We make materials handling equipment and sell it through dealers to warehouses and mid-sized factories. They ask for a low driverless robot that fetches loaded Euro pallets from raised stations and carries them between lines.

1. Load: one Euro pallet of up to 1,000 kg. It is 1,200 x 800 x 144 mm, with two lengthwise tunnels 227.5 mm wide and 100 mm high beside a 145 mm middle runner. The load's centre of gravity may lie 1,100 mm above the floor, 100 mm off centre lengthwise and 40 mm sideways.
2. Stations: legs 1,050 mm apart. Ledges 15 mm thick hold the outer runners with the pallet's underside 350 mm above the floor. The robot drives in lengthwise, raises the pallet at least 15 mm clear within 8 s, and backs out.
3. Travel: at least 1 m/s loaded, and a turn on the spot within a 1.8 m circle.
4. Stopping: within 0.6 m of braking from full speed when loaded, without tipping.
5. Floor: the drive keeps its grip where height changes by 15 mm over half a metre.
6. Energy: 48 V, to suit our chargers. Eight hours on a charge, moving a third of the time and loaded for half of that. It docks to charge by itself.
7. Surroundings: dry and indoors, IP21.
8. Safety: ISO 3691-4, with people detected all round and an emergency stop within reach on both sides.
9. Mass: at most 370 kg with battery, for the dealers' delivery vans.
10. Service: dealers work on site. Battery and control electronics must come out without a hoist and without taking off the lift.
11. Volume and cost: 200 a year, at a middle price.
12. Our shop: steel fabrication. We can drill, tap and ream a welded frame of this size, but not mill it. Each mould has to earn its cost at this volume.

**Design reasoning**

## What the pallet and station fix

The tunnel roof in a station is 350 + 100 = 450 mm above the floor, and the ledges' underside is at 335 mm. The deck is therefore set at 320 mm. Two beams stand 92 mm above it, at 412 mm, and enter with 38 mm of headroom. A stroke of 60 mm brings them to 472 mm, which lifts the pallet 22 mm clear.

The beams are 162 mm wide on 380 mm centres. That leaves 36 mm to the middle runner and 29 mm to the outer ones.

Because 92 is less than 100, a lowered pallet lands on the deck 8 mm before the beams reach bottom. The load then travels on the deck, and the lift rests.

## Load cases

- Lift: one beam carries up to (190 + 40)/380 x 9.81 kN = 5.9 kN, plus about 0.2 kN of moving parts.
- Travel: 1,300 kg loaded. Rolling drag at 2% is 255 N.
- Stopping: the high load tries to tip the chassis forwards.

## The two main choices

| Choice | Option | Result |
|---|---|---|
| Wheels | Two fixed drive wheels, four casters | On an uneven floor the casters can carry the robot and the drive wheels spin |
| | Sprung drive wheels | 2 kN of braking at a grip of 0.52 needs 3.8 kN of spring force. The empty robot weighs 2.9 kN, so the springs would lift it |
| | **Rocker joining each drive wheel to a front caster** | Grip grows with payload. Chosen |
| Lift | Upright screws inside the beams | 87 mm under the cap, less 60 mm of stroke, leaves 27 mm for nut, bearing and motor |
| | One platform across both beams | It blocks the middle runner |
| | **Actuator lying in each beam, turning two bell cranks** | Fits under the cap and leaves the body free. Chosen |

## Rockers, grip and tipping

The drive wheels stand at mid-length, 700 mm apart, so the robot turns about its own centre. Each rocker pivots 264 mm ahead of the axle, and its caster is at 490 mm. With rear casters at 490 mm, and all casters taken at their swivel axes, the drive wheels carry 226/754 = 30% of the weight, or 3.8 kN loaded.

Placing the pivot forward gives up grip for stability. With the load 100 mm ahead, and 240 kg of chassis taken at mid-length and 200 mm high, the rear casters lift at (1,000 x 164 + 240 x 264) x 9.81 / (1,000 x 1,000 + 240 x 100) = 2.2 m/s². The drives' peak gives 1.85 m/s², or 2.04 m/s² with rolling drag, and the brakes 1.54 m/s². Motor braking and holding brakes therefore act one after the other. The motor controller must be set to hold the motors to 100 N m a wheel and, at any load, the stop to 1.54 + 0.20 = 1.74 m/s² with rolling drag, a fifth below the tipping limit. Torque alone is no guard: a 400 kg load as high would stop at 2,000 / 700 + 0.20 = 3.1 m/s², and by the sum above its rear casters lift at 3.0.

Rubber buffers 4.5 mm below a stop bar limit the swing to about 3 degrees. That is more than 20 mm between caster and drive wheel.

## Drive

| Per wheel | Needed | Available |
|---|---|---|
| Steady torque | 255 N x 0.1 m / 2 = 13 N m | 56 N m rated |
| Peak torque | 100 N m for the hardest stop, as limited | 120 N m peak; gearbox rated 110 N m |
| Speed | 1 m/s | 688 deg/s x 0.1 m = 1.2 m/s |
| Holding brake | | 4 N m x 25 = 100 N m |

A 750 W servo motor drives a 25:1 planetary gearbox. The motor's full 120 N m would overload the gearbox by 9%, which the limit of 100 N m prevents. The wheel has its own double-row 3207 bearing, so the gearbox shaft is left with the torque. The two motors point inwards and fill the middle of the chassis. Electronics go in front of them and the battery behind.

## Lift

The actuator pushes the 88 mm arm of the front crank, and two tie bars pull the rear crank. Rollers on the 61 mm arms raise the beam's rails. Leverage is poorest at the bottom: 8,000 N x 0.95 x 88 x sin 35° / 61 = 6.3 kN. The pallet's weight comes on only 8 mm higher, where 8,000 N x 0.95 x 88 x sin 43.6° / (61 x cos 7.5°) = 7.6 kN, against 6.1 kN needed. Two 20 mm posts keep each beam upright. A controller synchronises the two actuators, and rubber bellows close the gap around each beam.

With the load off centre both ways, a roller carries about 2.05 kN on a 10 mm rail: 0.418 x √(2,050 x 206,000 / (10 x 13)) = 750 MPa. For this reason both races of a rail are milled in one set-up, so that the roller bears on the full width.

## Seeing all round

Two 275-degree scanners stand at opposite corners. A groove up to 65 mm deep runs round the body, and they look along it at 190 mm. Two depth cameras look ahead, and eight proximity sensors watch the floor beside the skirt. Four stop buttons, two on each side, act on two channels. The safety controller then opens both contactors, which cuts drives and lift.

## Pieces

| Family | Material | Process | What that asks of the shape |
|---|---|---|---|
| Chassis plates | S355, mostly 6 mm | Laser, weld | Tabs and slots locate most of them |
| Pivot hangers | S355, 10 mm | Laser, weld, ream in line | No milling on the welded frame |
| Deck | 6061-T6, 10 mm | Laser, rout, anodise | Steel would add about 50 kg |
| Rocker arms | S355, 20 mm | Laser, bore | Both bores in one set-up |
| Bearing housings, wheel hubs | C45 | Turn | Stepped round sections |
| Wheels | Ductile iron, polyurethane | Turn; cast the tread on | Plain rim |
| Beam channels, tops | S235 | Laser, fold | Open channel; flat top |
| Rails | C45 | Laser, mill races | 0.5 mm of stock on the races |
| Covers, hatches | PC-ABS | Injection moulding | Plain corner and panel corner share one moulding |
| Bellows | CR rubber | Moulding | Pleats strip off a mandrel |
| Drawer, most brackets | Galvanised sheet | Laser, fold | Clinched nuts |

Bought parts include the motors, gearboxes, actuators, casters, sensors, controllers, battery and switches.

## Cables

Power looms run inside the two long walls and signal looms outside them, with free loops to the rockers. A cable chain follows the electronics drawer. Beam cables drop through 30 mm grommets that pass their plugs.

## Assembly and service

1. Weld the chassis, ream the pivots in line and coat it.
2. Raise the finished rockers from below and pin them.
3. Fit the drawer, sensors, battery and looms.
4. Screw down the deck, then bolt on the beams.
5. Plug in and fit the corner covers, then hang the hatches.

Behind the front hatch the electronics slide out on their drawer. Behind the rear hatch the 15 kg battery slides out under the switch panel. With the battery and the panel out, the lift controller can be reached too.

## Check against the brief

| Target | Verdict |
|---|---|
| 1,000 kg, off centre as stated | Met by the actuators: 7.6 kN a beam, where the load comes on, against 6.1 kN. The rails' races and the deck's lids are to be tested |
| Station fit | Met: 920 mm wide between legs 1,050 mm apart, deck 15 mm under the ledges |
| Lift 15 mm clear in 8 s | Met: 22 mm; 60 mm at 12 mm/s takes 5 s |
| 1 m/s | Met: 1.2 m/s |
| 1.8 m circle | Met: 1.59 m |
| Stop in 0.6 m | To be tested: 1.2² / (2 x 1.54) = 0.47 m if the tyres grip at 0.52; a load set back needs more |
| No tipping | Missed in a power cut, otherwise to be tested: 2.2 against 1.74 m/s² with the stop limited, and a raised load leaves only 2.07; the drives' full peak would take 2.04. A power cut drops the holding brakes at speed: missed at 400 kg, with 3.0 against 3.1 m/s². Brakes of 3 N m must replace the 4 N m ones, for 1,500 / 700 + 0.20 = 2.3 m/s² there and, with rolling drag counted, 0.53 m at full load, and be tested |
| 15 mm floor change | Missed on a floor twisted from side to side, though met along the robot. Where a pivot goes light its drive wheel slips, so the rear casters must share a cross-beam that rocks on a lengthwise pin; room above the battery and steadiness sideways are to be worked out |
| 48 V, eight hours | 48 V met. Hours to be tested: 1,920 Wh allows 240 W, and the duty asks for roughly 200 W: about 110 W of electronics, plus (306 + 71) W of rolling / 0.7 / 6 |
| Self-docking | Contacts fitted at the front; docking to be tested |
| IP21 | Missed: a 12.5 mm probe enters the open wheel bays from below. Drips to be tested. Sheet guards must part the electrics from these bays, with rubber sleeves where the drives pass through the long walls and swing 264 x sin 3° = 14 mm; their clearance to rockers and casters is to be worked out |
| ISO 3691-4 | To be assessed. Detection all round, in a scan plane at 190 mm, is to be tested, and so is reach to the stop buttons: two a side, but only 257 mm above the floor |
| 370 kg | Met by a parts estimate near 330 kg, though that is over the 300 kg budget; the cross-beam and guards must fit in the other 40 kg. To be weighed |
| Service | Met by the layout as drawn; to be checked again with the rear casters' cross-beam, which runs above the battery's plugs |
| Cost | Not costed; whether each mould earns its cost at 200 a year is to be worked out before any is ordered |

Weak spots that stay open:

- At 750 MPa the C45 races may take a slight set: normalised, they yield from about 1.67 x 340 = 570 MPa. The rails must be of quenched and tempered C45, for 1.67 x 490 = 820 MPa.
- The chassis rests on four points, so on a twisted floor a rear caster can go light, or a pivot if the load is set back and to one side, until the rear casters can rock.
- The plastic deck lids lie under the pallet's outer runners, and need a load test.

Open points, not yet in the model below:

- Rocking rear casters: hold up release, as they change the frame.
- Brakes of 3 N m, and rails of quenched and tempered C45: to be changed before these parts are ordered.
- Wheel bay guards: can wait for a trial robot, but not for the first sale.

design.py (build123d, millimetres) builds the pieces and their assembly, and ends with product, the parts list, where each made piece names the folder of its shop programs. Its other words: bodies: what moves as one, the first standing still; joins: how the copies of a body hold; joints: a tree, each at 0 in the pose drawn; stops: copies that meet at the end of a range; loops: pins that close a linkage; couples: gears, screws, belts and cables; rolls: how it runs on the floor; order: each copy with the way it comes from, and how far; show: about six seconds of the product at work; along: threaded on before the wire is fixed; slings: cloth or cord fast to two bodies; carries: the load of its use; yearly: how many are made in a year; spec: the ratings, loads, sizes and flows of such a product; drives: what moves each axis; tools: tool points with their payload; harnesses: wires and cables with their ends, holds and runs, cut to length. Part 1 of 4:

FILE: design.py
"""Low-deck pallet transport robot, 1000 kg, with a two-beam Euro pallet lift. It drives toward -x; its left side is -y."""
import math
from functools import cache

from build123d import *


SIDES = (-1, 1)  # left, right
CORNERS = ((-1, -1), (-1, 1), (1, -1), (1, 1))  # front left, front right, rear left, rear right
SCANNER_CORNERS = (CORNERS[0], CORNERS[3])
PITCH = {3: 0.5, 4: 0.7, 5: 0.8, 6: 1, 8: 1.25, 10: 1.5, 12: 1.75}
CLEARANCE = {3: 3.4, 4: 4.5, 5: 5.5, 6: 6.6, 8: 9, 10: 11}
BUTTON_HOLE = 22.3  # IEC 60947-5-1 panel hole

# Skin
BODY_X, BODY_Y, BODY_R, WALL = 663, 448, 72, 3
RIM, RIM_R = 12, 62
GROOVE, GROOVE_LOW, GROOVE_HIGH, LEDGE_Z = 65, 173, 198, 169.5
SEAM_X, SEAM_Y, SEAM_GAP = 385, 215, 2
SET_BACK, RAMP, RAMP_LAND = 24, 28, 3
# Rows of the covers' section: how far out, height, corner radius, set back along the side, set back across the end.
OUTSIDE = [(-20, 30, 52, 0, 1), (-18, 30.05, 54, 0, 1), (-14, 30.5, 58, 0, 1), (0, 46, BODY_R, 0, 1), (0, 165, BODY_R, 0, 1), (-4, LEDGE_Z, 68, 0, 1),
           (-GROOVE, GROOVE_LOW, 7, 0, 0), (-GROOVE, GROOVE_HIGH, 7, 0, 0), (-4, 201.5, 68, 1, 1), (0, 206, BODY_R, 1, 1), (0, 291, BODY_R, 1, 1),
           (RIM, 301, RIM_R, 1, 1), (RIM, 312, RIM_R, 1, 1), (9, 315, 59, 1, 1), (-9, 316, 41, 1, 1)]
INSIDE = [(-20, 33, 52, 0, 1), (-15.5, 33.5, 56.5, 0, 1), (-WALL, 47, 69, 0, 1), (-WALL, 164, 69, 0, 1), (-5.5, 166.5, 66.5, 0, 1),
          (-GROOVE - WALL, 170, 4, 0, 0), (-GROOVE - WALL, 201, 4, 0, 0), (-5.5, 204.5, 66.5, 1, 1), (-WALL, 207, 69, 1, 1), (-WALL, 292.5, 69, 1, 1),
          (9, 302.5, 59, 1, 1), (9, 311, 59, 1, 1), (8, 312, 58, 1, 1), (-9, 313, 41, 1, 1)]
END_HATCH_RISE = 22
HATCH_SCREW_X, HATCH_SCREW_Z = 340, 218
HATCH_LATCH_Y, HATCH_LATCH_Z = 165, 279
HOOK_H, HOOK_FOOT, HOOK_NOTCH, HOOK_TIP = 30, 34, 4, 8
SIDE_HOOK, END_HOOKS = (366, 100), ((-209, 105), (209, 90))  # unlike heights keep each end hatch to its own end
COVER_SCREW_X, COVER_SCREW_Y, COVER_SCREW_Z = (420, 495), (235, 290), 180
STOP_X, STOP_Z, BEZEL, BEZEL_CUP, BEZEL_DEPTH, BEZEL_WALL = 447, 257, 52, 46, 14, 2.5
MARKER_X, MARKER_Z, MARKER = 499, 250, (36, 60, 2)
LAMP_Z, LAMP_OFFSET, LAMP_W, LAMP_H = 252, 30, 40, 30
LENS_R, LENS_WALL, LENS_FLANGE = BODY_R + 0.5, 2, 3  # wall and flange
LENS_BACK = BODY_R - WALL - LENS_WALL
PANEL_Y, PANEL_Z, PANEL_PITCH, PANEL_T = 305, 250, 38, 1.5
SIDE_LIGHT, END_LIGHT, LIGHT_BACK = (760, 52), (420, 30), 4  # length, width; room behind
STRIP_OUT, LEAD_HOLE = 14, 12
SIDE_LEAD, END_LEAD = (BODY_Y - GROOVE + STRIP_OUT, -190), (BODY_X - GROOVE + STRIP_OUT, 0)
CAMERA_Y, CAMERA_Z, CAMERA_TILT, CAMERA_WINDOW, WINDOW_Z, WINDOW_LAP = 48, (245, 253), (0, 28), (200, 70), 250, 6  # one watches the floor, one the load's height
APERTURE_D, APERTURE_OUT, APERTURE_Z, APERTURE_DIP = 14, -8, 39.5, 42  # in the skirt's foot bevel, for the proximity sensors
SCANNER_X, SCANNER_Y, SCAN_Z, SCANNER_BACK = 600, 385, 190, 58

# Deck
DECK_Z, DECK_T, DECK_IN, DECK_R, DECK_EDGE = 320, 10, 10, 40, 1
CORNER_LID, CORNER_LID_AT = (135, 98, 12), (557, 346)
POCKET_LID, POCKET_Y = (126, 108, 7), 343
LID_T, LID_PLAY, LID_LEDGE, LID_SCREW_IN = 4, 0.4, 14, 8

# Chassis
GROUND, PLATE, FLOOR_T, FRAME_T = 30, 6, 4, 8
FLOOR_Z, FRAME_Z = GROUND + FLOOR_T, DECK_Z - DECK_T - FRAME_T
FRAME_X, FRAME_Y, WEB_Y = BODY_X - GROOVE - WALL, BODY_Y - GROOVE - WALL, 194
BULKHEAD_X, OUTER_RIB_X = 128, 400
PIVOT_X = -(OUTER_RIB_X + BULKHEAD_X) / 2  # far enough ahead of the load that the rear casters stay down in the hardest stop
RIB_X = (-OUTER_RIB_X, -BULKHEAD_X, BULKHEAD_X, OUTER_RIB_X)
TAB, TAB_PLAY, WEB_TAB_X, RIB_TAB_Z, BULKHEAD_TAB_Z = 40, 0.5, (-340, 60, 340), 200, 95
LOOM_Z, SIGNAL_Y, POWER_Y, WEB_TIE_X, FLOOR_TIE_X = 250, 228, 168, (-370, -230, 0, 385), (200, 350, 480)
BELLY_SCREWS = [(sx * 150, sy * 176) for sx, sy in CORNERS]
DECK_SCREWS = [*((x, s * 224) for x in (-570, -290, 0, 290, 570) for s in SIDES), *((x, 0) for x in (-570, -150, 150, 570))]
PROXIMITY_X, PROXIMITY_Y, PROXIMITY_Z, PROXIMITY_PITCH, PROXIMITY_TILT, PROXIMITY_DROP, PROXIMITY_OUT = 420, 275, 153, 20, 80, 111, 44
NODE_Y, NODE_Z, NODE_BOARD, MAIN_BOARD, BOARD_T, SPACER_H = 314, 257, (100, 70), (170, 96), 1.6, 8
AERIAL_X, AERIAL_Y, AERIAL_CORNERS = 518, 326, (CORNERS[0], CORNERS[2], CORNERS[3])
PAN_Z, PAN_T, PAN_PITCH = 272, 3, 30
SCANNER_SCREWS = [(y, z) for y in (-36, 36) for z in (222, 272)]
SCANNER_TOP, SCANNER_HANG, SCANNER_JACKS = 290, [(-30, -10), (-30, 10)], [(-44, -24), (-44, 24), (-12, 0)]  # under the corner lid

# Running gear
WHEEL_D, WHEEL_W, TRACK, TREAD = 200, 50, 700, 12
AXLE_Z, GEAR_RATIO = WHEEL_D / 2, 25
ARM_Y, ARM_T, ARM_TOP, BOGIE_SWING = 290, 20, 170, 3
PIVOT_Y, PIVOT_D, BOSS_D, BOSS_BORE, BOSS_L, HANGER_GAP, HANGER_T = 310, 30, 50, 34, 83, 88, 10
HANGER_OFF, HANGER_HALF = (HANGER_GAP + HANGER_T) / 2, (OUTER_RIB_X - BULKHEAD_X - PLATE) / 2
HANGER_DROP, HANGER_LEG, HANGER_TAB, HANGER_LEAD = 34, 30, 20, 3
KEEPER_T, KEEPER_BITE, KEEPER_SCREWS = 4, 4, [(-18, 28), (18, 28)]
BUFFER_SPAN, BUFFER_H, STOP_BAR = 85, 20, (292, 32, 12)
STOP_BAR_Z = ARM_TOP + BUFFER_H + 4.5
CASTER_X, CASTER_Y, CASTER_H, CASTER_D, TRAIL, PAD_T = 490, 305, 130, 100, 35, 12
CASTER_HOLES = [(sx * 45, sy * 40) for sx, sy in CORNERS]
RIB_Z = CASTER_H + PAD_T
# Along the axle, outward from the middle of the bogie arm
PILOT_D, GEARBOX_CIRCLE, MOTOR_CIRCLE, RETAINER_CIRCLE, WHEEL_CIRCLE = 80, 100, 90, 104, 64
SHAFT_D, SHAFT_END, KEY, KEY_L, KEYWAY_TO, COUNTERBORE, MOTOR_FACE = 22, 74, 6, 56, 13.8, 15, -105
HOUSING_D, BEARING_AT, BEARING_W, HOUSING_END, RETAINER_END, HOUSING_SEAT = 124, 20, 27, 49, 56, 38
HUB_FACE, WHEEL_WEB, RING_T = 72, 9, 4
CLAMP_SEAT = Pos(15, 6, MOTOR_FACE + 14) * Rot(-90, 0, 0)
WHEEL_IN = TRACK / 2 - ARM_Y - WHEEL_W / 2
WHEEL_OUT, RIM_D = WHEEL_IN + WHEEL_W, WHEEL_D - 2 * TREAD
# Turned sections as steps: (diameter, from, to). Seats of 35 and 72 take a 3207 bearing, 45 and 62 a lip seal.
HOUSING = [(PILOT_D - 0.03, 4, ARM_T / 2), (HOUSING_D, ARM_T / 2, HOUSING_END)], [(64, 4, BEARING_AT), (72, BEARING_AT, HOUSING_END)]
RETAINER = [(71.95, BEARING_AT + BEARING_W + 0.1, HOUSING_END), (HOUSING_D, HOUSING_END, RETAINER_END)], [(62, BEARING_AT + BEARING_W + 0.1, RETAINER_END)]
HUB = [(35.01, 13, BEARING_AT + BEARING_W), (45, BEARING_AT + BEARING_W, 62), (82, 62, HUB_FACE), (39.95, HUB_FACE, 79)], [(SHAFT_D, 13, 79)]
HUB_GROOVES = [(33, BEARING_AT - 1.6, BEARING_AT)]  # DIN 471 35
WHEEL_CENTRE = [(RIM_D, WHEEL_IN, WHEEL_OUT)], [(156, WHEEL_IN, HUB_FACE), (40, HUB_FACE, HUB_FACE + WHEEL_WEB), (150, HUB_FACE + WHEEL_WEB, WHEEL_OUT)]
PIVOT_BOSS = [(BOSS_D - 0.1, -BOSS_L / 2, BOSS_L / 2)], [(BOSS_BORE, -BOSS_L / 2, BOSS_L / 2)]
KEEPER_AT = HANGER_GAP / 2 + HANGER_T
PIVOT_PIN, PIVOT_LEAD = ([(PIVOT_D - 0.05, -KEEPER_AT - 3, KEEPER_AT + 10)], []), 2

# Lift: x along a beam, z up from the deck
BEAM_Y, BEAM_L, BEAM_W, BEAM_H, BEAM_TAPER, TOP_T, LIFT = 190, 1220, 162, 92, 52, 5, 60
PLEATS, PLEAT_DEPTH, PLEAT_LAND, BELLOWS_WALL, LIP_T, LIP_SQUEEZE, LIP_IN, BELLOWS_FRAME_T = 9, 8, 2, 2.5, 2.5, 0.5, 25, 2
CAP_Z = BEAM_H - TOP_T
CLAMP_Z = CAP_Z - LIP_T + LIP_SQUEEZE - BELLOWS_FRAME_T
# The mechanism
CHANNEL_L, CHANNEL_W, CHANNEL_H, CHANNEL_T = 1090, 130, 42, 4
CRANK_X, CRANK_Z, CRANK_Y, CRANK_T = (-420, 340), 24, 23.5, 8
LIFT_ARM, DRIVE_ARM, ARM_ANGLE, ROLLER_D, PIN_D, BUSH_D = 61, 88, 31, 26, 16, 18
DRIVE_PIN = DRIVE_ARM * math.cos(math.radians(ARM_ANGLE)), DRIVE_ARM * math.sin(math.radians(ARM_ANGLE))
TIE_Y, TIE_T, EYE_W = CRANK_Y + CRANK_T + 0.5, 6, 24
LUG_X, LUG_Z, LUG_Y, LUG_FOOT = 130, 36, 12.5, 95
ACTUATOR_N, ACTUATOR_PEAK_N, LINKAGE_EFFICIENCY = 8000, 10000, 0.95
ACTUATOR_SIDE, ACTUATOR_BODY, ACTUATOR_TUBE, ACTUATOR_ROD, BALL_NUT, STROKE = 60, (22, 217), 40, 25, (32, 50), 110
RAIL_Y, RAIL_T, RAIL_Z = 45, 10, CRANK_Z + ROLLER_D / 2
RACE_L, RACE_R, RACE_STOCK = LIFT_ARM + 15, 3, 0.5  # the rails' milled faces that the rollers run on
GUIDE_X, GUIDE_D, GUIDE_BUSH, GUIDE_BLOCK, GUIDE_FLOOR, GUIDE_ROOM = 500, 20, (23, 15), (50, 78), 17, 34
GUIDE_SCREWS = [(-13, 62), (13, 62)]
TOP_SCREWS = [(x, s * (RAIL_Y + RAIL_T / 2)) for x in (-500, -300, -100, 100, 300, 500) for s in SIDES]
CROSS_TIE_X, CROSS_TIE_W = (-530, -180, 0, 180, 530), 12
LIFT_BOLTS = [(sx * 455, sy * 30) for sx, sy in CORNERS]
FOOT_SCREWS, FOOT_TAB_X, FOOT_TAB_Y = [(sx * 564, sy * 16) for sx, sy in CORNERS], range(-475, 476, 190), 62.3
DOWN_SWITCH_X, DOWN_SWITCH_Y, DOWN_SWITCH_PITCH, LIFT_CABLE_X, LIFT_CABLE_Y = 150, 48, 32, 290, 30
GROMMET_BORE, GROMMET_HOLE = 30, 36  # passes the actuator's Mini-Fit 2x6 plug
CLIP_T, CLIP_GROOVE = 1.3, 12  # DIN 6799 12
CLIP_AT = {"crank": CHANNEL_W / 2 + 0.5, "drive": TIE_Y + TIE_T + 0.5, "lug": LUG_Y + CRANK_T + 0.5}
CRANK_HUB_D, FOLLOWER_STUD, FOLLOWER_SHANK, FOLLOWER_Y = 25, 10, 11, RAIL_Y - 1  # KR26 cam follower
FOLLOWER_SPIGOT, FOLLOWER_BOSS_L, FOLLOWER_SHOULDER = 18, 24, CRANK_Y + CRANK_T - FOLLOWER_Y
FOLLOWER_BOSS = [(FOLLOWER_SPIGOT - 0.1, -FOLLOWER_BOSS_L, FOLLOWER_SHOULDER), (22, FOLLOWER_SHOULDER, 0)], []
CRANK_HUB = [(CRANK_HUB_D - 0.1, -60.5, 60.5)], [(BUSH_D, -60.5, 60.5)]
POST_TOP = CHANNEL_T + GUIDE_FLOOR + LIFT + 2  # the heads only keep the beam captive: the actuator's own stroke ends the lift
GUIDE_BOSS_D = 50
GUIDE_BOSS = [(22, -17, -9), (GUIDE_BOSS_D - 0.2, -9, CHANNEL_T)], []
GUIDE_SPOTS = [(s * GUIDE_X, 0) for s in SIDES]
GUIDE_POST = [(12, -15, CHANNEL_T), (GUIDE_D - 0.25, CHANNEL_T, POST_TOP), (30, POST_TOP, POST_TOP + 3)], []
POST_GROOVES = [(9.4, 0.5, CHANNEL_T)]

# Electronics drawer, battery bay and charger
SHEET, BRACKET_T, SCANNER_BRACKET_T = 2, 3, 4
DRAWER_FRONT, DRAWER_BACK, DRAWER_Y, DRAWER_Z, DRAWER_SIDE, DRAWER_TOP = -593, -150, 181, 64, 116, 264
SLIDE_X, SLIDE_Z, SLIDE_L, SLIDE_SCREWS, RUNNER_SCREWS = -375, 94, 400, (-170, 0, 170), (-140, 30, 140)
LEVER_Y, LEVER_Z, SPEAKER_Y, SPEAKER_Z, SPEAKER_PITCH = 155, 235, -135, 140, 60
CHAIN_X, CHAIN_Z, CHAIN_R, CHAIN_FIXED, CHAIN_MOVING, CHAIN_W, CHAIN_H, CHAIN_EAR = -170, 223, 55, -410, -205, 116, 36, 67
CHAIN_LANES = 13, 38  # signal, power
BRIDGE_Z, BRIDGE_SCREWS = CHAIN_Z - CHAIN_R - CHAIN_H / 2 - 6, [(-222, -50), (-222, 50)]
CAMERA_X, CAMERA_HALF, CAMERA_PITCH, CAMERA_BRACKET_SCREWS = -615, 12.5, 45, [(-60, 216), (60, 216)]
CAMERAS = [Pos(CAMERA_X, s * CAMERA_Y, z) * Rot(0, tilt, 0) for s, z, tilt in zip(SIDES, CAMERA_Z, CAMERA_TILT)]
CAMERA_SCREWS, CAMERA_LEADS, CAMERA_LEAD_HOLE = [(0, s * CAMERA_PITCH / 2) for s in SIDES], [(-CAMERA_Y, 245), (CAMERA_Y, 242)], 21
CARRIER_AT, POWER_AT = (-262, -126), (-262, 126)
# Cased units: place, body, screw holes, and the sockets on top as name: (plug, x, y).
UNITS = {
    "Motor controller": ((-335, 0), (110, 130, 28), [(sx * 61, sy * 50) for sx, sy in CORNERS],
                         {"left": ("MR60", 0, -48), "right": ("MR60", 0, 48), "left hall": ("Micro-Fit 2x3", 25, -48), "right hall": ("Micro-Fit 2x3", 25, 48),
                          "supply": ("SB50", -26, 42), "resistor": ("Powerpole 2", -47, 50), "bus": ("Micro-Fit 2x2", -44, -48), "safety": ("Micro-Fit 2x9", -22, -46)}),
    "Braking resistor": ((-535, 140), (70, 40, 20), [(-41, 0), (41, 0)], {}),
    "Router": ((-455, 0), (80, 112, 28), [(0, -62), (0, 62)],
               {"left scanner": ("RJ45", 24, -14), "right scanner": ("RJ45", 24, 14), "deck": ("RJ45", 24, -38), "PLC": ("RJ45", 24, 38), "computer": ("RJ45", -4, 42),
                "aerial 1": ("SMA", -4, -10), "aerial 2": ("SMA", -4, -28), "aerial 3": ("SMA", -4, 12), "supply": ("Micro-Fit 2x1", -28, 42)}),
    "Computer": ((-545, 0), (70, 170, 90), [(sx * 22, sy * 91) for sx, sy in CORNERS],
                 {"left camera": ("USB-A", 15, -48), "right camera": ("USB-A", 15, 48), "net": ("RJ45", 15, 18), "supply": ("Micro-Fit 2x1", 15, 74),
                  "bus": ("Micro-Fit 2x2", 15, -74), "sound": ("JST XH 2", -15, -74)}),
    "Safety PLC": ((-425, -126), (100, 88, 60), [(-54, 0), (54, 0)],
                   {"left": ("Micro-Fit 2x10", 14, 24), "right": ("Micro-Fit 2x12", -10, 22), "left drive": ("Micro-Fit 2x7", 38, 29), "right drive": ("Micro-Fit 2x8", 38, 0),
                    "carrier": ("Micro-Fit 2x5", 38, -28), "coils": ("Micro-Fit 2x4", -36, 24), "controller": ("Micro-Fit 2x9", 12, -24), "net": ("RJ45", -36, -20)}),
}
SOCKET = {"MR60": (10, 21), "XT60": (10, 18), "SB50": (18, 38), "Powerpole 2": (10, 18), "M12 5": (14, 14), "Mini-Fit 2x6": (11, 28), "RJ45": (16, 16), "SMA": (6, 6), "USB-A": (9, 17), "JST XH 2": (7, 9),
          **{f"Micro-Fit 2x{n}": (9, 3 * n + 3) for n in range(1, 13)}}
SOCKET_H, FOOT_T, DIN_H = 4, 3, 7.5  # EN 60715 rail, 35 x 7.5
CONTACTOR_AT, CONTACTOR_EAR, CONTACTOR_H, CONTACTOR_STUD = ((-390, 128), (-460, 128)), 27, 52, 11
LIFT_CONTROLLER_Z, LIFT_CONTROLLER_H = 220, 32
LIFT_CONTROLLER_SCREWS = [(sy * 91, LIFT_CONTROLLER_Z + sz * 28) for sy, sz in CORNERS]
LIFT_SOCKETS = {"left": ("Mini-Fit 2x6", -60, 240), "right": ("Mini-Fit 2x6", 60, 240), "supply": ("XT60", 60, 200), "control": ("Micro-Fit 2x4", -60, 200)}
BATTERY, BATTERY_X, BATTERY_SCREW_Y, BATTERY_SCREW_Z, CLAMP_FOOT = (400, 260, 120), 340, 100, 66, 24
BATTERY_END, BATTERY_PLAY, BATTERY_GUIDE_W = BATTERY_X + BATTERY[0] / 2, 1.5, 14
BATTERY_SOCKETS = {"main": ("SB50", 140, 70), "dock": ("SB50", 140, -70), "cable": ("MR60", 178, -70), "bus": ("M12 5", 100, -30)}
SWITCH_PANEL, SWITCH_Z, SWITCH_SCREWS = (436, 56, 3), 237, [(sx * 209, sy * 16) for sx, sy in CORNERS]
DISCONNECT_Y, RELEASE_Y, JOYSTICK_Y, CHARGE_SOCKET_Y = 40, 110, 152, -70
CHARGE_X, CHARGE_BLOCK, CONTACT_Y, CONTACT_SCREWS, CONTACT_STUD, CHARGE_SCREWS = -630, (70, 150, 12), 28, (14, 34), 55, [(50, -62), (50, 62)]
FUSES_AT, DRIVE_A, BATTERY_A = [(-32, -19), (-32, 19)], 42, 46
# The boards' connectors as reference: (family, x, y, the nets from pin 1 onward)
PLUGS = {
    "Power board": {"J1": ("terminal", -62, -28, "+48V GND"), "J2": ("terminal", -46, 0, "+48V MOTOR_48V"), "J3": ("XT60", -24, 33, "GND LIFT_48V"), "J4": ("Micro-Fit", 66, 40, "PC_24V PC_24V GND GND"),
                    "J5": ("Micro-Fit", 66, -40, "+24V SAFE_24V GND GND RAILS PRECHARGE"), "J6": ("terminal", -62, 28, "MOTOR_48V GND")},
    "Carrier board": {"J1": ("Micro-Fit", 26, -35, "+24V GND BUS_A BUS_B STOP_A0 STOP_B0 STOP_A2 STOP_B2 DECK_24V GND DECK_IN DECK_OUT GND +24V POWER_KEY -"),
                      "J2": ("Micro-Fit", -25.5, -35, "+24V GND BUS_A BUS_B STOP_A2 STOP_B2 STOP_A4 STOP_B4 DECK_24V GND CAN_H CAN_L"),
                      "J3": ("Micro-Fit", -22, 35, "SAFE_24V GND CAN_H CAN_L - - - LIFT_ENABLE"), "J4": ("JST PH", -68, 35, "CAN_H CAN_L GND"),
                      "J5": ("Micro-Fit", -64, -28, "SAFE_24V GND STOP_A0 STOP_B0 STOP_A4 STOP_B4 PRECHARGE LIFT_ENABLE - -"),
                      "J6": ("Micro-Fit", 67.5, 35, "+24V SAFE_24V GND GND RAILS PRECHARGE")},
    "Corner board": {"J1": ("Micro-Fit", -34, 0, "+24V GND BUS_A BUS_B A_IN B_IN A_OUT B_OUT"), "J2": ("JST XH", 30, 0, "A_IN A_OUT B_IN B_OUT LED_24V LAMP_1 LED_24V LAMP_2"),
                     "J3": ("JST PH", -4, 0, "+5V NEAR_1 GND +5V NEAR_2 GND LED_24V RED GREEN BLUE")},
}


# ---------------------------------------------------------------- features that many pieces share
CUT = Mode.SUBTRACT


def block(x0, x1, y0, y1, z0, z1, mode=Mode.ADD):
    with Locations(((x0 + x1) / 2, (y0 + y1) / 2, (z0 + z1) / 2)):
        Box(abs(x1 - x0), abs(y1 - y0), abs(z1 - z0), mode=mode)


def disc(d, z0, z1, spots=((0, 0),), mode=Mode.ADD, plane=Plane.XY):
    with Locations(*[plane.location * Pos(x, y, (z0 + z1) / 2) for x, y in spots]):
        Cylinder(d / 2, abs(z1 - z0), mode=mode)


def holes(d, spots=((0, 0),), plane=Plane.XY):
    disc(d, -2000, 2000, spots, CUT, plane)


def countersinks(thread, spots, z):
    """For ISO 10642 heads."""
    with Locations(*[(x, y, z) for x, y in spots]):
        CounterSinkHole(CLEARANCE[thread] / 2, 1.12 * thread, counter_sink_angle=90)


def patch(x0, x1, y0, y1, r=0, mode=Mode.ADD):
    with Locations(((x0 + x1) / 2, (y0 + y1) / 2)):
        if r:
            RectangleRounded(abs(x1 - x0), abs(y1 - y0), r, mode=mode)
        else:
            Rectangle(abs(x1 - x0), abs(y1 - y0), mode=mode)


def outline(points, mode=Mode.ADD):
    turning = sum(a[0] * b[1] - b[0] * a[1] for a, b in zip(points, [*points[1:], points[0]]))
    Polygon(*(points if turning > 0 else points[::-1]), align=None, mode=mode)


def hexagon(flats, z0, z1, mode=Mode.ADD):
    with BuildSketch(Plane.XY.offset(z0)) as s:
        RegularPolygon(flats / 2, 6, major_radius=False)
    extrude(s.sketch, z1 - z0, mode=mode)


def circle_of(d, count, start=0):
    return [(d / 2 * math.cos(a), d / 2 * math.sin(a)) for a in (math.radians(start + 360 * k / count) for k in range(count))]


def inset_corners(size, inset):
    return [(sx * (size[0] / 2 - inset), sy * (size[1] / 2 - inset)) for sx, sy in CORNERS]


def contour(steps, way, lead=0.5):
    """(radius, z) along turned steps, with a lead-in on each edge that stands out. way: 1 outside, -1 in a bore."""
    points = []
    for k, (d, z0, z1) in enumerate(steps):
        r = d / 2
        points += [(r - way * lead, z0), (r, z0 + lead)] if k == 0 or way * (d - steps[k - 1][0]) > 0 else [(r, z0)]
        points += [(r, z1 - lead), (r - way * lead, z1)] if k == len(steps) - 1 or way * (d - steps[k + 1][0]) > 0 else [(r, z1)]
    return points


def half_section(outer, bore, grooves=(), lead=0.5):
    with BuildSketch(Plane.XZ) as s:
        outline(contour(outer, 1, lead) + (contour(bore, -1)[::-1] or [(0, outer[-1][2]), (0, outer[0][1])]))
        for d, z0, z1 in grooves:
            patch(d / 2, d, z0, z1, mode=CUT)
    return s.sketch


def bent_section(plane, path, t):
    """Sheet of thickness t to the left of a path, bent with an inside radius of t."""
    points = [Vector(p) for p in path]
    normals = [(b - a).normalized().rotate(Axis.Z, 90) for a, b in zip(points, points[1:])]
    mitres = [normals[0], *((a + b) / (1 + a.dot(b)) for a, b in zip(normals, normals[1:])), normals[-1]]
    other = [p + m * t for p, m in zip(points, mitres)]
    with BuildSketch(plane) as s:
        outline([(p.X, p.Y) for p in points + other[::-1]])
        for k in range(1, len(points) - 1):
            inner, outer = (other[k], points[k]) if normals[k - 1].cross(normals[k]).Z > 0 else (points[k], other[k])
            fillet(s.vertices().sort_by_distance(outer)[0], 2 * t)
            fillet(s.vertices().sort_by_distance(inner)[0], t)
    return s.sketch


def place(origin, z=(0, 0, 1), x=None):
    return Plane(origin, x_dir=x or ((0, 1, 0) if z[0] else (1, 0, 0)), z_dir=z).location


def at_scanner(corner):
    """The scanner's frame: x looks out along the diagonal."""
    return Pos(corner[0] * SCANNER_X, corner[1] * SCANNER_Y) * Rot(0, 0, math.degrees(math.atan2(corner[1], corner[0])))


def on_beams(spots):
    return [(x, s * BEAM_Y + y) for s in SIDES for x, y in spots]


SCANNER_FIXINGS, SCANNER_ADJUSTERS = ([tuple((at_scanner(c) * Pos(*spot)).position)[:2] for c in SCANNER_CORNERS for spot in spots] for spots in (SCANNER_HANG, SCANNER_JACKS))
CHAIN_FIXINGS = [(CHAIN_FIXED + 15, s * CHAIN_EAR) for s in SIDES]
CHAIN_FEET = [(CHAIN_MOVING + 15, s * CHAIN_EAR) for s in SIDES]
LIFT_CABLE_HOLES = [(LIFT_CABLE_X, s * (BEAM_Y - LIFT_CABLE_Y)) for s in SIDES]
LIDS = [*((CORNER_LID, sx * CORNER_LID_AT[0], sy * CORNER_LID_AT[1]) for sx, sy in CORNERS), *((POCKET_LID, 0, s * POCKET_Y) for s in SIDES)]
LID_SCREWS = [(x + u, y + v) for size, x, y in LIDS for u, v in inset_corners(size, LID_SCREW_IN)]
NODE_HOLES = inset_corners(NODE_BOARD, 5)
MAIN_HOLES = [*inset_corners(MAIN_BOARD, 5), *((0, s * (MAIN_BOARD[1] / 2 - 5)) for s in SIDES)]
STANDOFFS = [(x + u, y + v) for x, y in (CARRIER_AT, POWER_AT) for u, v in MAIN_HOLES]
# Screws into the drawer's floor: x, y and the thickness under the head
DRAWER_FIXINGS = [*((x + u, y + v, 1 if name == "Safety PLC" else FOOT_T) for name, ((x, y), _, spots, _) in UNITS.items() for u, v in spots),
                  *((x, y + s * CONTACTOR_EAR, FOOT_T) for x, y in CONTACTOR_AT for s in SIDES), *((x, y, SHEET) for x, y in BRIDGE_SCREWS)]


# ---------------------------------------------------------------- covers
def plan(out, z, r, side, end, x0, y0):
    """The skin's outline round the rear right corner at one height, closed at x0 and y0."""
    x, y, ramp_x, ramp_y = BODY_X + out, BODY_Y + out, SEAM_X + RAMP_LAND, SEAM_Y + RAMP_LAND
    waist, nose, bulge = y - side * SET_BACK, x - end * SET_BACK, r * (1 - math.sqrt(0.5))
    points = [(x - r, y), (ramp_x + RAMP, y), (ramp_x, waist), (x0, waist), (x0, y0), (nose, y0), (nose, ramp_y), (x, ramp_y + RAMP), (x, y - r)]
    lines = [Edge.make_line((*a, z), (*b, z)) for a, b in zip(points, points[1:])]
    return Wire([*lines, Edge.make_three_point_arc((x, y - r, z), (x - bulge, y - bulge, z), (x - r, y, z))])


def corner_body(rows, past=0):
    """The solid within those rows; past carries it on beyond the seams, the foot and the top."""
    if past:
        rows = [(rows[0][0], rows[0][1] - past, *rows[0][2:]), *rows, (rows[-1][0], rows[-1][1] + past, *rows[-1][2:])]
    return Solid.make_loft([plan(*row, SEAM_X + SEAM_GAP / 2 - past, SEAM_Y + SEAM_GAP / 2 - past) for row in rows], ruled=True)


def at_lamps(corner):
    """The frames of a corner's two lamps, on the axis of its radius: x looks out along the diagonal."""
    sx, sy = corner
    middle = Pos(sx * (BODY_X - BODY_R), sy * (BODY_Y - BODY_R), LAMP_Z) * Rot(0, 0, math.degrees(math.atan2(sy, sx)))
    return [middle, middle * Rot(180, 0, 0)][::sx * sy]


@cache
def lamp_window():
    with BuildPart() as p:
        with BuildSketch(Plane.YZ.offset(BODY_R + 3)), Locations((LAMP_OFFSET, 0)):
            RectangleRounded(LAMP_W + 1, LAMP_H + 1, 8)
        extrude(amount=-40, taper=1)
    return p.part


@cache
def corner_shell():
    with BuildPart() as p:
        add(corner_body(OUTSIDE))
        add(corner_body(INSIDE, 10), mode=CUT)
        with Locations(*at_lamps((1, 1))):
            add(lamp_window(), mode=CUT)
        with BuildSketch(Plane.XZ.offset(-BODY_Y - 1)), Locations((STOP_X, STOP_Z)):
            RectangleRounded(BEZEL_CUP + 0.4, BEZEL_CUP + 0.4, 6)
        extrude(amount=WALL + 2, mode=CUT)
    return p.part


def apertures(hand=1):
    """Middle and outward axis of the holes that a corner's proximity sensors look through."""
    out, down = math.cos(math.radians(APERTURE_DIP)), -math.sin(math.radians(APERTURE_DIP))
    return [(Vector(PROXIMITY_X, hand * (BODY_Y + APERTURE_OUT), APERTURE_Z), Vector(0, hand * out, down)), (Vector(BODY_X + APERTURE_OUT, hand * PROXIMITY_Y, APERTURE_Z), Vector(out, 0, down))]


def cover_holes():
    for middle, axis in apertures():
        disc(APERTURE_D, -WALL, WALL, mode=CUT, plane=Plane(middle, z_dir=axis))
    disc(CLEARANCE[6], -FRAME_Y - WALL - 1, 1 - FRAME_Y, [(x, COVER_SCREW_Z) for x in COVER_SCREW_X], CUT, Plane.XZ)
    disc(CLEARANCE[6], FRAME_X - 1, FRAME_X + WALL + 1, [(y, COVER_SCREW_Z) for y in COVER_SCREW_Y], CUT, Plane.YZ)


@cache
def scanner_shell():
    with BuildPart() as p:
        add(corner_shell())
        with BuildSketch(Plane(at_scanner((1, 1))).offset(160)):  # the scanner's hood stands in the groove
            Circle(52)
            outline([(2, -51.9), (2, 51.9), (-80, 56), (-80, -56)])
        extrude(amount=50, mode=CUT)
    return p.part


def make_scanner_cover():
    with BuildPart() as p:
        add(scanner_shell())
        cover_holes()
    return p.part


@cache
def make_corner_cover():
    with BuildPart() as p:
        add(corner_shell())
        cover_holes()
        mirror(about=Plane.XZ, mode=Mode.REPLACE)
    return p.part


PANEL_BUTTONS = [(-PANEL_Y + sy * PANEL_PITCH / 2, PANEL_Z - sz * PANEL_PITCH / 2) for sy, sz in CORNERS]  # stop, restart, power, key


def make_panel_cover():
    with BuildPart() as p:
        add(make_corner_cover())
        disc(BUTTON_HOLE, BODY_X - WALL - 1, BODY_X + 1, PANEL_BUTTONS, CUT, Plane.YZ)
    return p.part


def side_line(rows):
    return [(BODY_Y + out - side * SET_BACK, z) for out, z, _, side, _ in rows]


def end_line(rows):
    return [(BODY_X + out - end * SET_BACK, z + END_HATCH_RISE * (z < 100)) for out, z, _, _, end in rows]


def hatch_ribs(wall_at, count):
    with BuildSketch(Plane.YZ.offset(wall_at)) as s, Locations((0, 117)), GridLocations(130, 0, count, 1):
        Rectangle(1.8, 88)
    return s.sketch


def side_moulding():
    """Built facing +x."""
    with BuildPart() as p:
        with BuildSketch(Plane.XZ):
            outline(side_line(OUTSIDE + INSIDE[::-1]))
        extrude(amount=SEAM_X - SEAM_GAP / 2, both=True)
        extrude(hatch_ribs(BODY_Y - WALL, 6), -10, taper=1)
        holes(CLEARANCE[8], [(s * HATCH_SCREW_X, HATCH_SCREW_Z) for s in SIDES], Plane.YZ)
    return p.part


def end_moulding():
    with BuildPart() as p:
        with BuildSketch(Plane.XZ):
            outline(end_line(OUTSIDE + INSIDE[::-1]))
        extrude(amount=SEAM_Y - SEAM_GAP / 2, both=True)
        extrude(hatch_ribs(BODY_X - SET_BACK - WALL, 3), -10, taper=1)
        with BuildSketch(Plane.YZ), Locations((0, WINDOW_Z)):
            RectangleRounded(*CAMERA_WINDOW, 8)
        extrude(amount=BODY_X, mode=CUT)
        holes(CLEARANCE[8], [(s * HATCH_LATCH_Y, HATCH_LATCH_Z) for s in SIDES], Plane.YZ)
    return p.part


def make_side_hatch():
    with BuildPart() as p:
        add(side_moulding())
        disc(LEAD_HOLE, 160, 180, [SIDE_LEAD], CUT)
    return p.part


def make_end_hatch():
    with BuildPart() as p:
        add(end_moulding())
        disc(LEAD_HOLE, 160, 180, [END_LEAD], CUT)
    return p.part


def hook(gap):
    """Bonded inside a hatch's foot. Its blade crosses the gap into a slot of the chassis, and the lower notch drops over the slot's edge."""
    half, seat, tip = BRACKET_T / 2, -gap - PLATE / 2, -gap - PLATE - HOOK_TIP
    with BuildPart() as p:
        extrude(bent_section(Plane.XY, [(0, half - HOOK_FOOT), (0, half), (tip, half)], BRACKET_T), HOOK_H / 2, both=True)
        with BuildSketch(Plane.XZ):
            for s in SIDES:
                edge, root, wide = s * HOOK_H / 2, s * (HOOK_H / 2 - HOOK_NOTCH), PLATE / 2 + 0.4
                outline([(seat - wide, root), (seat + wide, root), (seat + wide + 1, edge), (seat - wide, edge)])
                outline([(tip, root), (tip + HOOK_NOTCH, edge), (tip, edge)])
        extrude(amount=BRACKET_T, both=True, mode=CUT)
    return p.part


def make_side_hook():
    return hook(GROOVE)


def make_end_hook():
    return hook(GROOVE - SET_BACK)


def make_camera_window():
    with BuildPart() as p:
        with BuildSketch():
            RectangleRounded(CAMERA_WINDOW[0] + 2 * WINDOW_LAP, CAMERA_WINDOW[1] + 2 * WINDOW_LAP, 8)
        extrude(amount=SHEET)
    return p.part


def diffuser_section(width):
    """A low wedge, open underneath over the LED strip."""
    return [(0, 0), (3, 0), (2, 6.5), (width - 2.5, 3), (width - 3, 0), (width, 0), (width - 0.5, 4.8), (0, 8.6)]


def diffuser(length, width):
    with BuildPart() as p:
        with BuildSketch(Plane.XZ):
            outline(diffuser_section(width))
        extrude(amount=length / 2, both=True)
    return p.part


def make_side_diffuser():
    return diffuser(*SIDE_LIGHT)


def make_end_diffuser():
    return diffuser(*END_LIGHT)


def lens_layer(grow, radius):
    """The lamp's outline, grown by so much, from the lens's back out to that radius."""
    with BuildPart() as p:
        with BuildSketch(Plane.YZ.offset(BODY_R / 2)), Locations((LAMP_OFFSET, 0)):
            RectangleRounded(LAMP_W + 2 * grow, LAMP_H + 2 * grow, 7.5 + grow)
        extrude(amount=40, taper=1)
        Cylinder(radius, 2 * LAMP_H, rotation=(0, 0, 180), mode=Mode.INTERSECT)
        Cylinder(LENS_BACK, 2 * LAMP_H, rotation=(0, 0, 180), mode=CUT)
    return p.part


def make_lens():
    """It goes in from behind, and its flange is glued to the cover's inside."""
    with BuildPart() as p:
        add(lens_layer(0, LENS_R))
        add(lens_layer(LENS_FLANGE, BODY_R - WALL))
        add(lens_layer(-LENS_WALL, LENS_R - LENS_WALL), mode=CUT)
    return p.part


def make_stop_bezel():
    with BuildPart() as p:
        with BuildSketch():
            RectangleRounded(BEZEL, BEZEL, 6)
        extrude(amount=BEZEL_WALL)
        with BuildSketch():
            RectangleRounded(BEZEL_CUP, BEZEL_CUP, 6)
        extrude(amount=-BEZEL_DEPTH, taper=4)
        with BuildSketch(Plane.XY.offset(BEZEL_WALL)):
            RectangleRounded(BEZEL_CUP - 2 * BEZEL_WALL, BEZEL_CUP - 2 * BEZEL_WALL, 4)
        extrude(amount=-BEZEL_DEPTH, taper=4, mode=CUT)
        holes(BUTTON_HOLE)
    return p.part


def plate(length, width, t, r, *patterns):
    """A flat rounded plate with (diameter, spots) patterns of holes."""
    with BuildPart() as p:
        with BuildSketch():
            RectangleRounded(length, width, r)
        extrude(amount=t)
        for d, spots in patterns:
            holes(d, spots)
    return p.part


def make_side_marker():
    return plate(*MARKER, 6)


def make_control_panel():
    return plate(2 * PANEL_PITCH + 4, 2 * PANEL_PITCH, PANEL_T, 6, (BUTTON_HOLE, inset_corners((PANEL_PITCH, PANEL_PITCH), 0)))


# ---------------------------------------------------------------- deck
def deck_blank():
    with BuildPart() as p:
        extrude(Face(plan(-DECK_IN, 0, DECK_R, 1, 1, 0, 0)), DECK_T, dir=(0, 0, 1))
        mirror(about=Plane.XZ)
        mirror(about=Plane.YZ)
        with BuildSketch():
            for (length, width, _), x, y in LIDS:
                with Locations((x, y)):
                    RectangleRounded(length - 2 * LID_LEDGE, width - 2 * LID_LEDGE, 6)
        extrude(amount=DECK_T, mode=CUT)
        holes(GROMMET_HOLE + 6, LIFT_CABLE_HOLES)
        holes(GUIDE_BOSS_D + 10, on_beams(GUIDE_SPOTS))
    return p.part


def make_deck():
    with BuildPart() as p:
        add(deck_blank())
        chamfer(p.faces().sort_by(Axis.Z)[-1].outer_wire().edges(), DECK_EDGE)
        with BuildSketch(Plane.XY.offset(DECK_T)):
            for size, x, y in LIDS:
                with Locations((x, y)):
                    RectangleRounded(*size)
        extrude(amount=-LID_T, mode=CUT)
        holes(4, LID_SCREWS)
        holes(5, on_beams(FOOT_SCREWS))
        holes(10, on_beams(LIFT_BOLTS))
        countersinks(8, DECK_SCREWS, DECK_T)
    return p.part


def lid(size):
    with BuildPart() as p:
        with BuildSketch():
            RectangleRounded(size[0] - 2 * LID_PLAY, size[1] - 2 * LID_PLAY, size[2])
        extrude(amount=LID_T)
        countersinks(4, inset_corners(size, LID_SCREW_IN), LID_T)
    return p.part


def make_corner_lid():
    return lid(CORNER_LID)


def make_pocket_lid():
    return lid(POCKET_LID)


# ---------------------------------------------------------------- chassis
def tab_slots(spots, angle=0):
    with Locations(*spots):
        Rectangle(TAB + 1, PLATE + TAB_PLAY, rotation=angle, mode=CUT)


def loom_window(y, width):
    patch(y - width / 2, y + width / 2, LOOM_Z, LOOM_Z + 38, 10, CUT)


def hook_slot(x, z):
    sill = z - HOOK_H / 2 + HOOK_NOTCH
    patch(x - BRACKET_T, x + BRACKET_T, sill, sill + HOOK_H + 2, 1, CUT)


def make_web():
    with BuildPart() as p:
        with BuildSketch():
            patch(PLATE - FRAME_X, FRAME_X - PLATE, GROUND, FRAME_Z)
            for x in WEB_TAB_X:
                patch(x - TAB / 2, x + TAB / 2, FRAME_Z, FRAME_Z + PLATE)
            patch(-62, 62, 0, AXLE_Z + 68, 30, CUT)  # the drive swings in here
            for x0, x1 in ((-565, -440), (175, 350), (440, 565)):
                patch(x0, x1, 195, 288, 20, CUT)
            patch(175, 350, 70, 150, 20, CUT)
            for x in WEB_TIE_X:
                for z in (LOOM_Z, LOOM_Z + 18):
                    patch(x - 6, x + 6, z, z + 6, 2, CUT)
            tab_slots([*((x, RIB_TAB_Z) for x in RIB_X), *((s * BULKHEAD_X, BULKHEAD_TAB_Z) for s in SIDES)], 90)
        extrude(amount=PLATE / 2, both=True)
        holes(4, [(SLIDE_X + x, SLIDE_Z) for x in SLIDE_SCREWS])
    return p.part


def make_bulkhead():
    with BuildPart() as p:
        with BuildSketch():
            patch(-WEB_Y, WEB_Y, FLOOR_Z, FRAME_Z)
            patch(-WEB_Y - 5, WEB_Y + 5, BULKHEAD_TAB_Z - TAB / 2, BULKHEAD_TAB_Z + TAB / 2)
            patch(-70, 70, 140, 290, 10, CUT)  # the chain's bow
            for s in SIDES:
                loom_window(s * POWER_Y, 38)
            for y in (-POWER_Y + 10, 0, POWER_Y - 10):
                patch(y - 22, y + 22, 0, FLOOR_Z + 24, 8, CUT)  # charging leads
        extrude(amount=PLATE / 2, both=True)
        holes(5, LIFT_CONTROLLER_SCREWS)
    return p.part


def make_end_plate():
    with BuildPart() as p:
        with BuildSketch():
            patch(-CASTER_Y, CASTER_Y, RIB_Z, FRAME_Z)
            outline([(-WEB_Y - 22, GROUND), (WEB_Y + 22, GROUND), (WEB_Y + 40, RIB_Z), (-WEB_Y - 40, RIB_Z)])
            patch(-DRAWER_Y - 3, DRAWER_Y + 3, 0, DRAWER_TOP + 4, 6, CUT)
            patch(-WEB_Y - 0.5, WEB_Y + 0.5, 0, DRAWER_SIDE + 8, 4, CUT)
            for s in SIDES:
                patch(s * 228, s * 288, 215, 285, 12, CUT)
                patch(s * 212, s * 246, 150, 168, 8, CUT)
            for spot in END_HOOKS:
                hook_slot(*spot)
        extrude(amount=PLATE)
        holes(5, [*((s * y, COVER_SCREW_Z) for y in COVER_SCREW_Y for s in SIDES), *((y, SWITCH_Z + z) for y, z in SWITCH_SCREWS)])
        holes(4, [(s * PROXIMITY_Y + k * PROXIMITY_PITCH / 2, PROXIMITY_Z) for s, k in CORNERS])
        holes(6, [(s * HATCH_LATCH_Y, HATCH_LATCH_Z) for s in SIDES])
    return p.part


def make_floor():
    with BuildPart() as p:
        with BuildSketch():
            patch(BULKHEAD_X - 12, FRAME_X - PLATE - 0.5, -WEB_Y, WEB_Y)
            for x in FLOOR_TIE_X:
                for y in (-POWER_Y + 10, 0):
                    for s in SIDES:
                        patch(x - 5, x + 5, y + s * 4, y + s * 9, 2, CUT)
        extrude(amount=FLOOR_T)
        holes(4, [*BELLY_SCREWS[2:], *((-CHARGE_X - x, y) for x, y in CHARGE_SCREWS), *((BATTERY_END + CLAMP_FOOT, s * BATTERY_SCREW_Y) for s in SIDES)])
    return p.part


def make_rib():
    with BuildPart() as p:
        with BuildSketch():
            patch(WEB_Y + PLATE, FRAME_Y - PLATE, RIB_Z, FRAME_Z)
            patch(WEB_Y + 1, WEB_Y + PLATE, RIB_TAB_Z - TAB / 2, RIB_TAB_Z + TAB / 2)
            patch(ARM_Y - STOP_BAR[1] / 2 - TAB_PLAY, ARM_Y + STOP_BAR[1] / 2 + TAB_PLAY, 0, STOP_BAR_Z + STOP_BAR[2], mode=CUT)
            with Locations(*[(PIVOT_Y + s * HANGER_OFF, RIB_Z) for s in SIDES]):
                Rectangle(HANGER_T + TAB_PLAY, 2 * HANGER_TAB, mode=CUT)
            loom_window(SIGNAL_Y, 40)
        extrude(amount=PLATE / 2, both=True)
        holes(3, [(NODE_Y + u, NODE_Z + v) for u, v in NODE_HOLES])
    return p.part


def make_side_rail():
    with BuildPart() as p:
        with BuildSketch():
            patch(BULKHEAD_X - 12, COVER_SCREW_X[1] + 15, COVER_SCREW_Z - 12, HATCH_SCREW_Z + 12, 4)
            patch(PROXIMITY_X - 20, PROXIMITY_X + 20, PROXIMITY_Z - 10, COVER_SCREW_Z, 4)
            patch(SIDE_HOOK[0] - 17, SIDE_HOOK[0] + 17, SIDE_HOOK[1] - 22, COVER_SCREW_Z, 4)
            hook_slot(*SIDE_HOOK)
        extrude(amount=PLATE / 2, both=True)
        holes(5, [(x, COVER_SCREW_Z) for x in COVER_SCREW_X])
        holes(6, [(HATCH_SCREW_X, HATCH_SCREW_Z)])
        holes(4, [(PROXIMITY_X + s * PROXIMITY_PITCH / 2, PROXIMITY_Z) for s in SIDES])
    return p.part


def make_hanger():
    """Its ears sit in the ribs' notches and its tabs in the top frame; the bevel at its foot leads the bogie in."""
    half, leg, ear, top = HANGER_HALF, HANGER_HALF - HANGER_LEG, RIB_Z - AXLE_Z, FRAME_Z - AXLE_Z
    side = [(30, -HANGER_DROP), (half, ear), (half + PLATE, ear), (half + PLATE, ear + HANGER_TAB), (half, ear + HANGER_TAB), (half, top), (leg, top), (leg, 62), (45, 44)]
    with BuildPart() as p:
        with BuildSketch() as s:
            outline(side + [(-x, z) for x, z in side[::-1]])
            fillet([v for v in s.vertices() if abs(v.X) < leg + 1 and v.Y < top - 1], 24)
            with Locations(*[(k * (leg + HANGER_LEG / 2), top) for k in SIDES]):
                Rectangle(HANGER_TAB, 2 * PLATE)
        extrude(amount=HANGER_T / 2, both=True)
        with BuildSketch(Plane.YZ), Locations((-HANGER_DROP, HANGER_T / 2)):
            RegularPolygon(HANGER_LEAD, 4)
        extrude(amount=half, both=True, mode=CUT)
        holes(PIVOT_D)
        holes(6, KEEPER_SCREWS)
    return p.part


def make_stop_bar():
    return plate(*STOP_BAR, 6)


def make_caster_shelf():
    with BuildPart() as p:
        with BuildSketch() as s:
            x0, x1, y0, y1 = OUTER_RIB_X - 12 - CASTER_X, FRAME_X - CASTER_X, WEB_Y + PLATE - CASTER_Y, 58
            outline([(x0, y0), (x1 - PLATE, y0), (x1 - PLATE, y0 + 36), (x1, y0 + 36), (x1, 10), (x1 - 40, y1), (x0, y1)])
            fillet(s.vertices().group_by(Axis.Y)[-1], 6)
        extrude(amount=PAD_T / 2, both=True)
        holes(CLEARANCE[10], CASTER_HOLES)
    return p.part


def make_top_frame():
    with BuildPart() as p:
        with BuildSketch():
            RectangleRounded(2 * FRAME_X + 16, 2 * FRAME_Y + 20, 20)
            for x0, x1 in ((-550, -425), (-365, -170), (-100, 100), (170, 370), (420, 550)):
                patch(x0, x1, -140, 140, 25, CUT)
            for s in SIDES:
                for x0, x1 in ((-495, -420), (PIVOT_X - 96, PIVOT_X + 96), (150, 380), (420, 495)):
                    patch(x0, x1, s * 244, s * 365, 20, CUT)
                patch(-46, 46, s * (POCKET_Y - 40), s * (POCKET_Y + 32), 8, CUT)
                patch(LIFT_CABLE_X - 20, LIFT_CABLE_X + 20, s * 100, s * (BEAM_Y - 12), 16, CUT)
            tab_slots([(x, s * (WEB_Y + PLATE / 2)) for x in WEB_TAB_X for s in SIDES])
            with Locations(*[(PIVOT_X, s * PIVOT_Y) for s in SIDES]), GridLocations(2 * HANGER_HALF - HANGER_LEG, 2 * HANGER_OFF, 2, 2):
                Rectangle(HANGER_TAB + 1, HANGER_T + TAB_PLAY, mode=CUT)
        extrude(amount=FRAME_T)
        holes(14, [(sx * AERIAL_X, sy * AERIAL_Y) for sx, sy in AERIAL_CORNERS])
        holes(26, on_beams(GUIDE_SPOTS))
        holes(8, DECK_SCREWS + on_beams(LIFT_BOLTS))
        holes(CLEARANCE[5], SCANNER_FIXINGS)
        holes(5, SCANNER_ADJUSTERS)
        countersinks(5, CHAIN_FIXINGS, FRAME_T)
    return p.part


def make_socket_pan():
    with BuildPart() as p:
        extrude(bent_section(Plane.XZ, [(-56, FRAME_Z - PAN_Z), (-56, 0), (56, 0), (56, FRAME_Z - PAN_Z)], PAN_T), 35, both=True)
        holes(16.3, [(k * PAN_PITCH, 0) for k in (-1, 0, 1)])
    return p.part


def make_belly_plate():
    return plate(324, 2 * WEB_Y, SHEET, 8, (CLEARANCE[5], BELLY_SCREWS))


def make_battery_guide():
    """The battery slides on the bare floor between two of these: flared at the bay's mouth, with a toe against the bulkhead as its stop."""
    inner, toe, home, mouth = BATTERY[1] / 2 + BATTERY_PLAY, BULKHEAD_X + PLATE / 2, BATTERY_END - BATTERY[0] - 0.5, FRAME_X - PLATE - 2
    outer = inner + BATTERY_GUIDE_W
    with BuildPart() as p:
        with BuildSketch():
            outline([(toe, inner - 30), (home, inner - 30), (home, inner), (mouth - 60, inner), (mouth, outer - 2), (mouth, outer), (toe, outer)])
        extrude(amount=PLATE / 2, both=True)
    return p.part

def make_battery_clamp():
    with BuildPart() as p:
        extrude(bent_section(Plane.XZ, [(0, 45), (0, 0), (CLAMP_FOOT + 12, 0)], BRACKET_T), BATTERY_SCREW_Y + 20, both=True)
        holes(5, [(CLAMP_FOOT, s * BATTERY_SCREW_Y) for s in SIDES])
        holes(5, [(s * BATTERY_SCREW_Y, BATTERY_SCREW_Z - FLOOR_Z) for s in SIDES], Plane.YZ)
    return p.part


def make_switch_panel():
    return plate(*SWITCH_PANEL, 4, (CLEARANCE[5], SWITCH_SCREWS), (BUTTON_HOLE, [(y, 0) for y in (DISCONNECT_Y, RELEASE_Y, CHARGE_SOCKET_Y)]), (16.3, [(JOYSTICK_Y, 0)]))


def make_charge_block():
    length, width, height = CHARGE_BLOCK
    with BuildPart() as p:
        with BuildSketch():
            patch(0, length, -width / 2, width / 2, 5)
        extrude(amount=height)
        holes(CLEARANCE[4], CHARGE_SCREWS)
        holes(4, [(x, s * CONTACT_Y) for x in CONTACT_SCREWS for s in SIDES])
    return p.part


def make_charge_contact():
    with BuildPart() as p:
        extrude(bent_section(Plane.XZ, [(-SHEET, -14), (-SHEET, 0), (CONTACT_STUD + 10, 0)], SHEET), 18, both=True)
        holes(CLEARANCE[4], [(x, 0) for x in CONTACT_SCREWS])
        holes(5, [(CONTACT_STUD, 0)])  # M5 clinch stud
    return p.part


def make_scanner_bracket():
    """Two screws draw its flange up against three jack screws, which level the scan plane in pitch and roll."""
    flange = SCANNER_TOP + SCANNER_BRACKET_T
    with BuildPart() as p:
        extrude(bent_section(Plane.XZ, [(-SCANNER_BACK, 208), (-SCANNER_BACK, flange), (-4, flange)], SCANNER_BRACKET_T), 46, both=True)
        with BuildSketch(Plane.YZ):
            patch(-24, 24, 218, 250, 8)
        extrude(amount=-100, mode=CUT)
        holes(CLEARANCE[5], SCANNER_SCREWS, Plane.YZ)
        holes(5, SCANNER_HANG)
    return p.part


PROXIMITY_SEAT = Pos(PROXIMITY_OUT, 0, -PROXIMITY_DROP) * Rot(0, -PROXIMITY_TILT, 0)  # the beam meets the floor 200 outside the rim
HOLDER_BENDS = Vector(0, 0, -22), (PROXIMITY_SEAT * Pos(22, 0, BRACKET_T)).position
HOLDER_SLANT = HOLDER_BENDS[0] - HOLDER_BENDS[1]
HOLDER_BACK = place(HOLDER_BENDS[1] + HOLDER_SLANT / 2, tuple(HOLDER_SLANT.cross(Vector(0, 1, 0))))


def make_proximity_holder():
    tip = (PROXIMITY_SEAT * Pos(-9, 0, BRACKET_T)).position
    with BuildPart() as p:
        extrude(bent_section(Plane.XZ, [(0, 8), *((v.X, v.Z) for v in (*HOLDER_BENDS, tip))], BRACKET_T), 17, both=True)
        holes(CLEARANCE[4], [(s * PROXIMITY_PITCH / 2, 0) for s in SIDES], Plane.YZ)
        disc(8.4, -1, 4, mode=CUT, plane=Plane(PROXIMITY_SEAT))
    return p.part
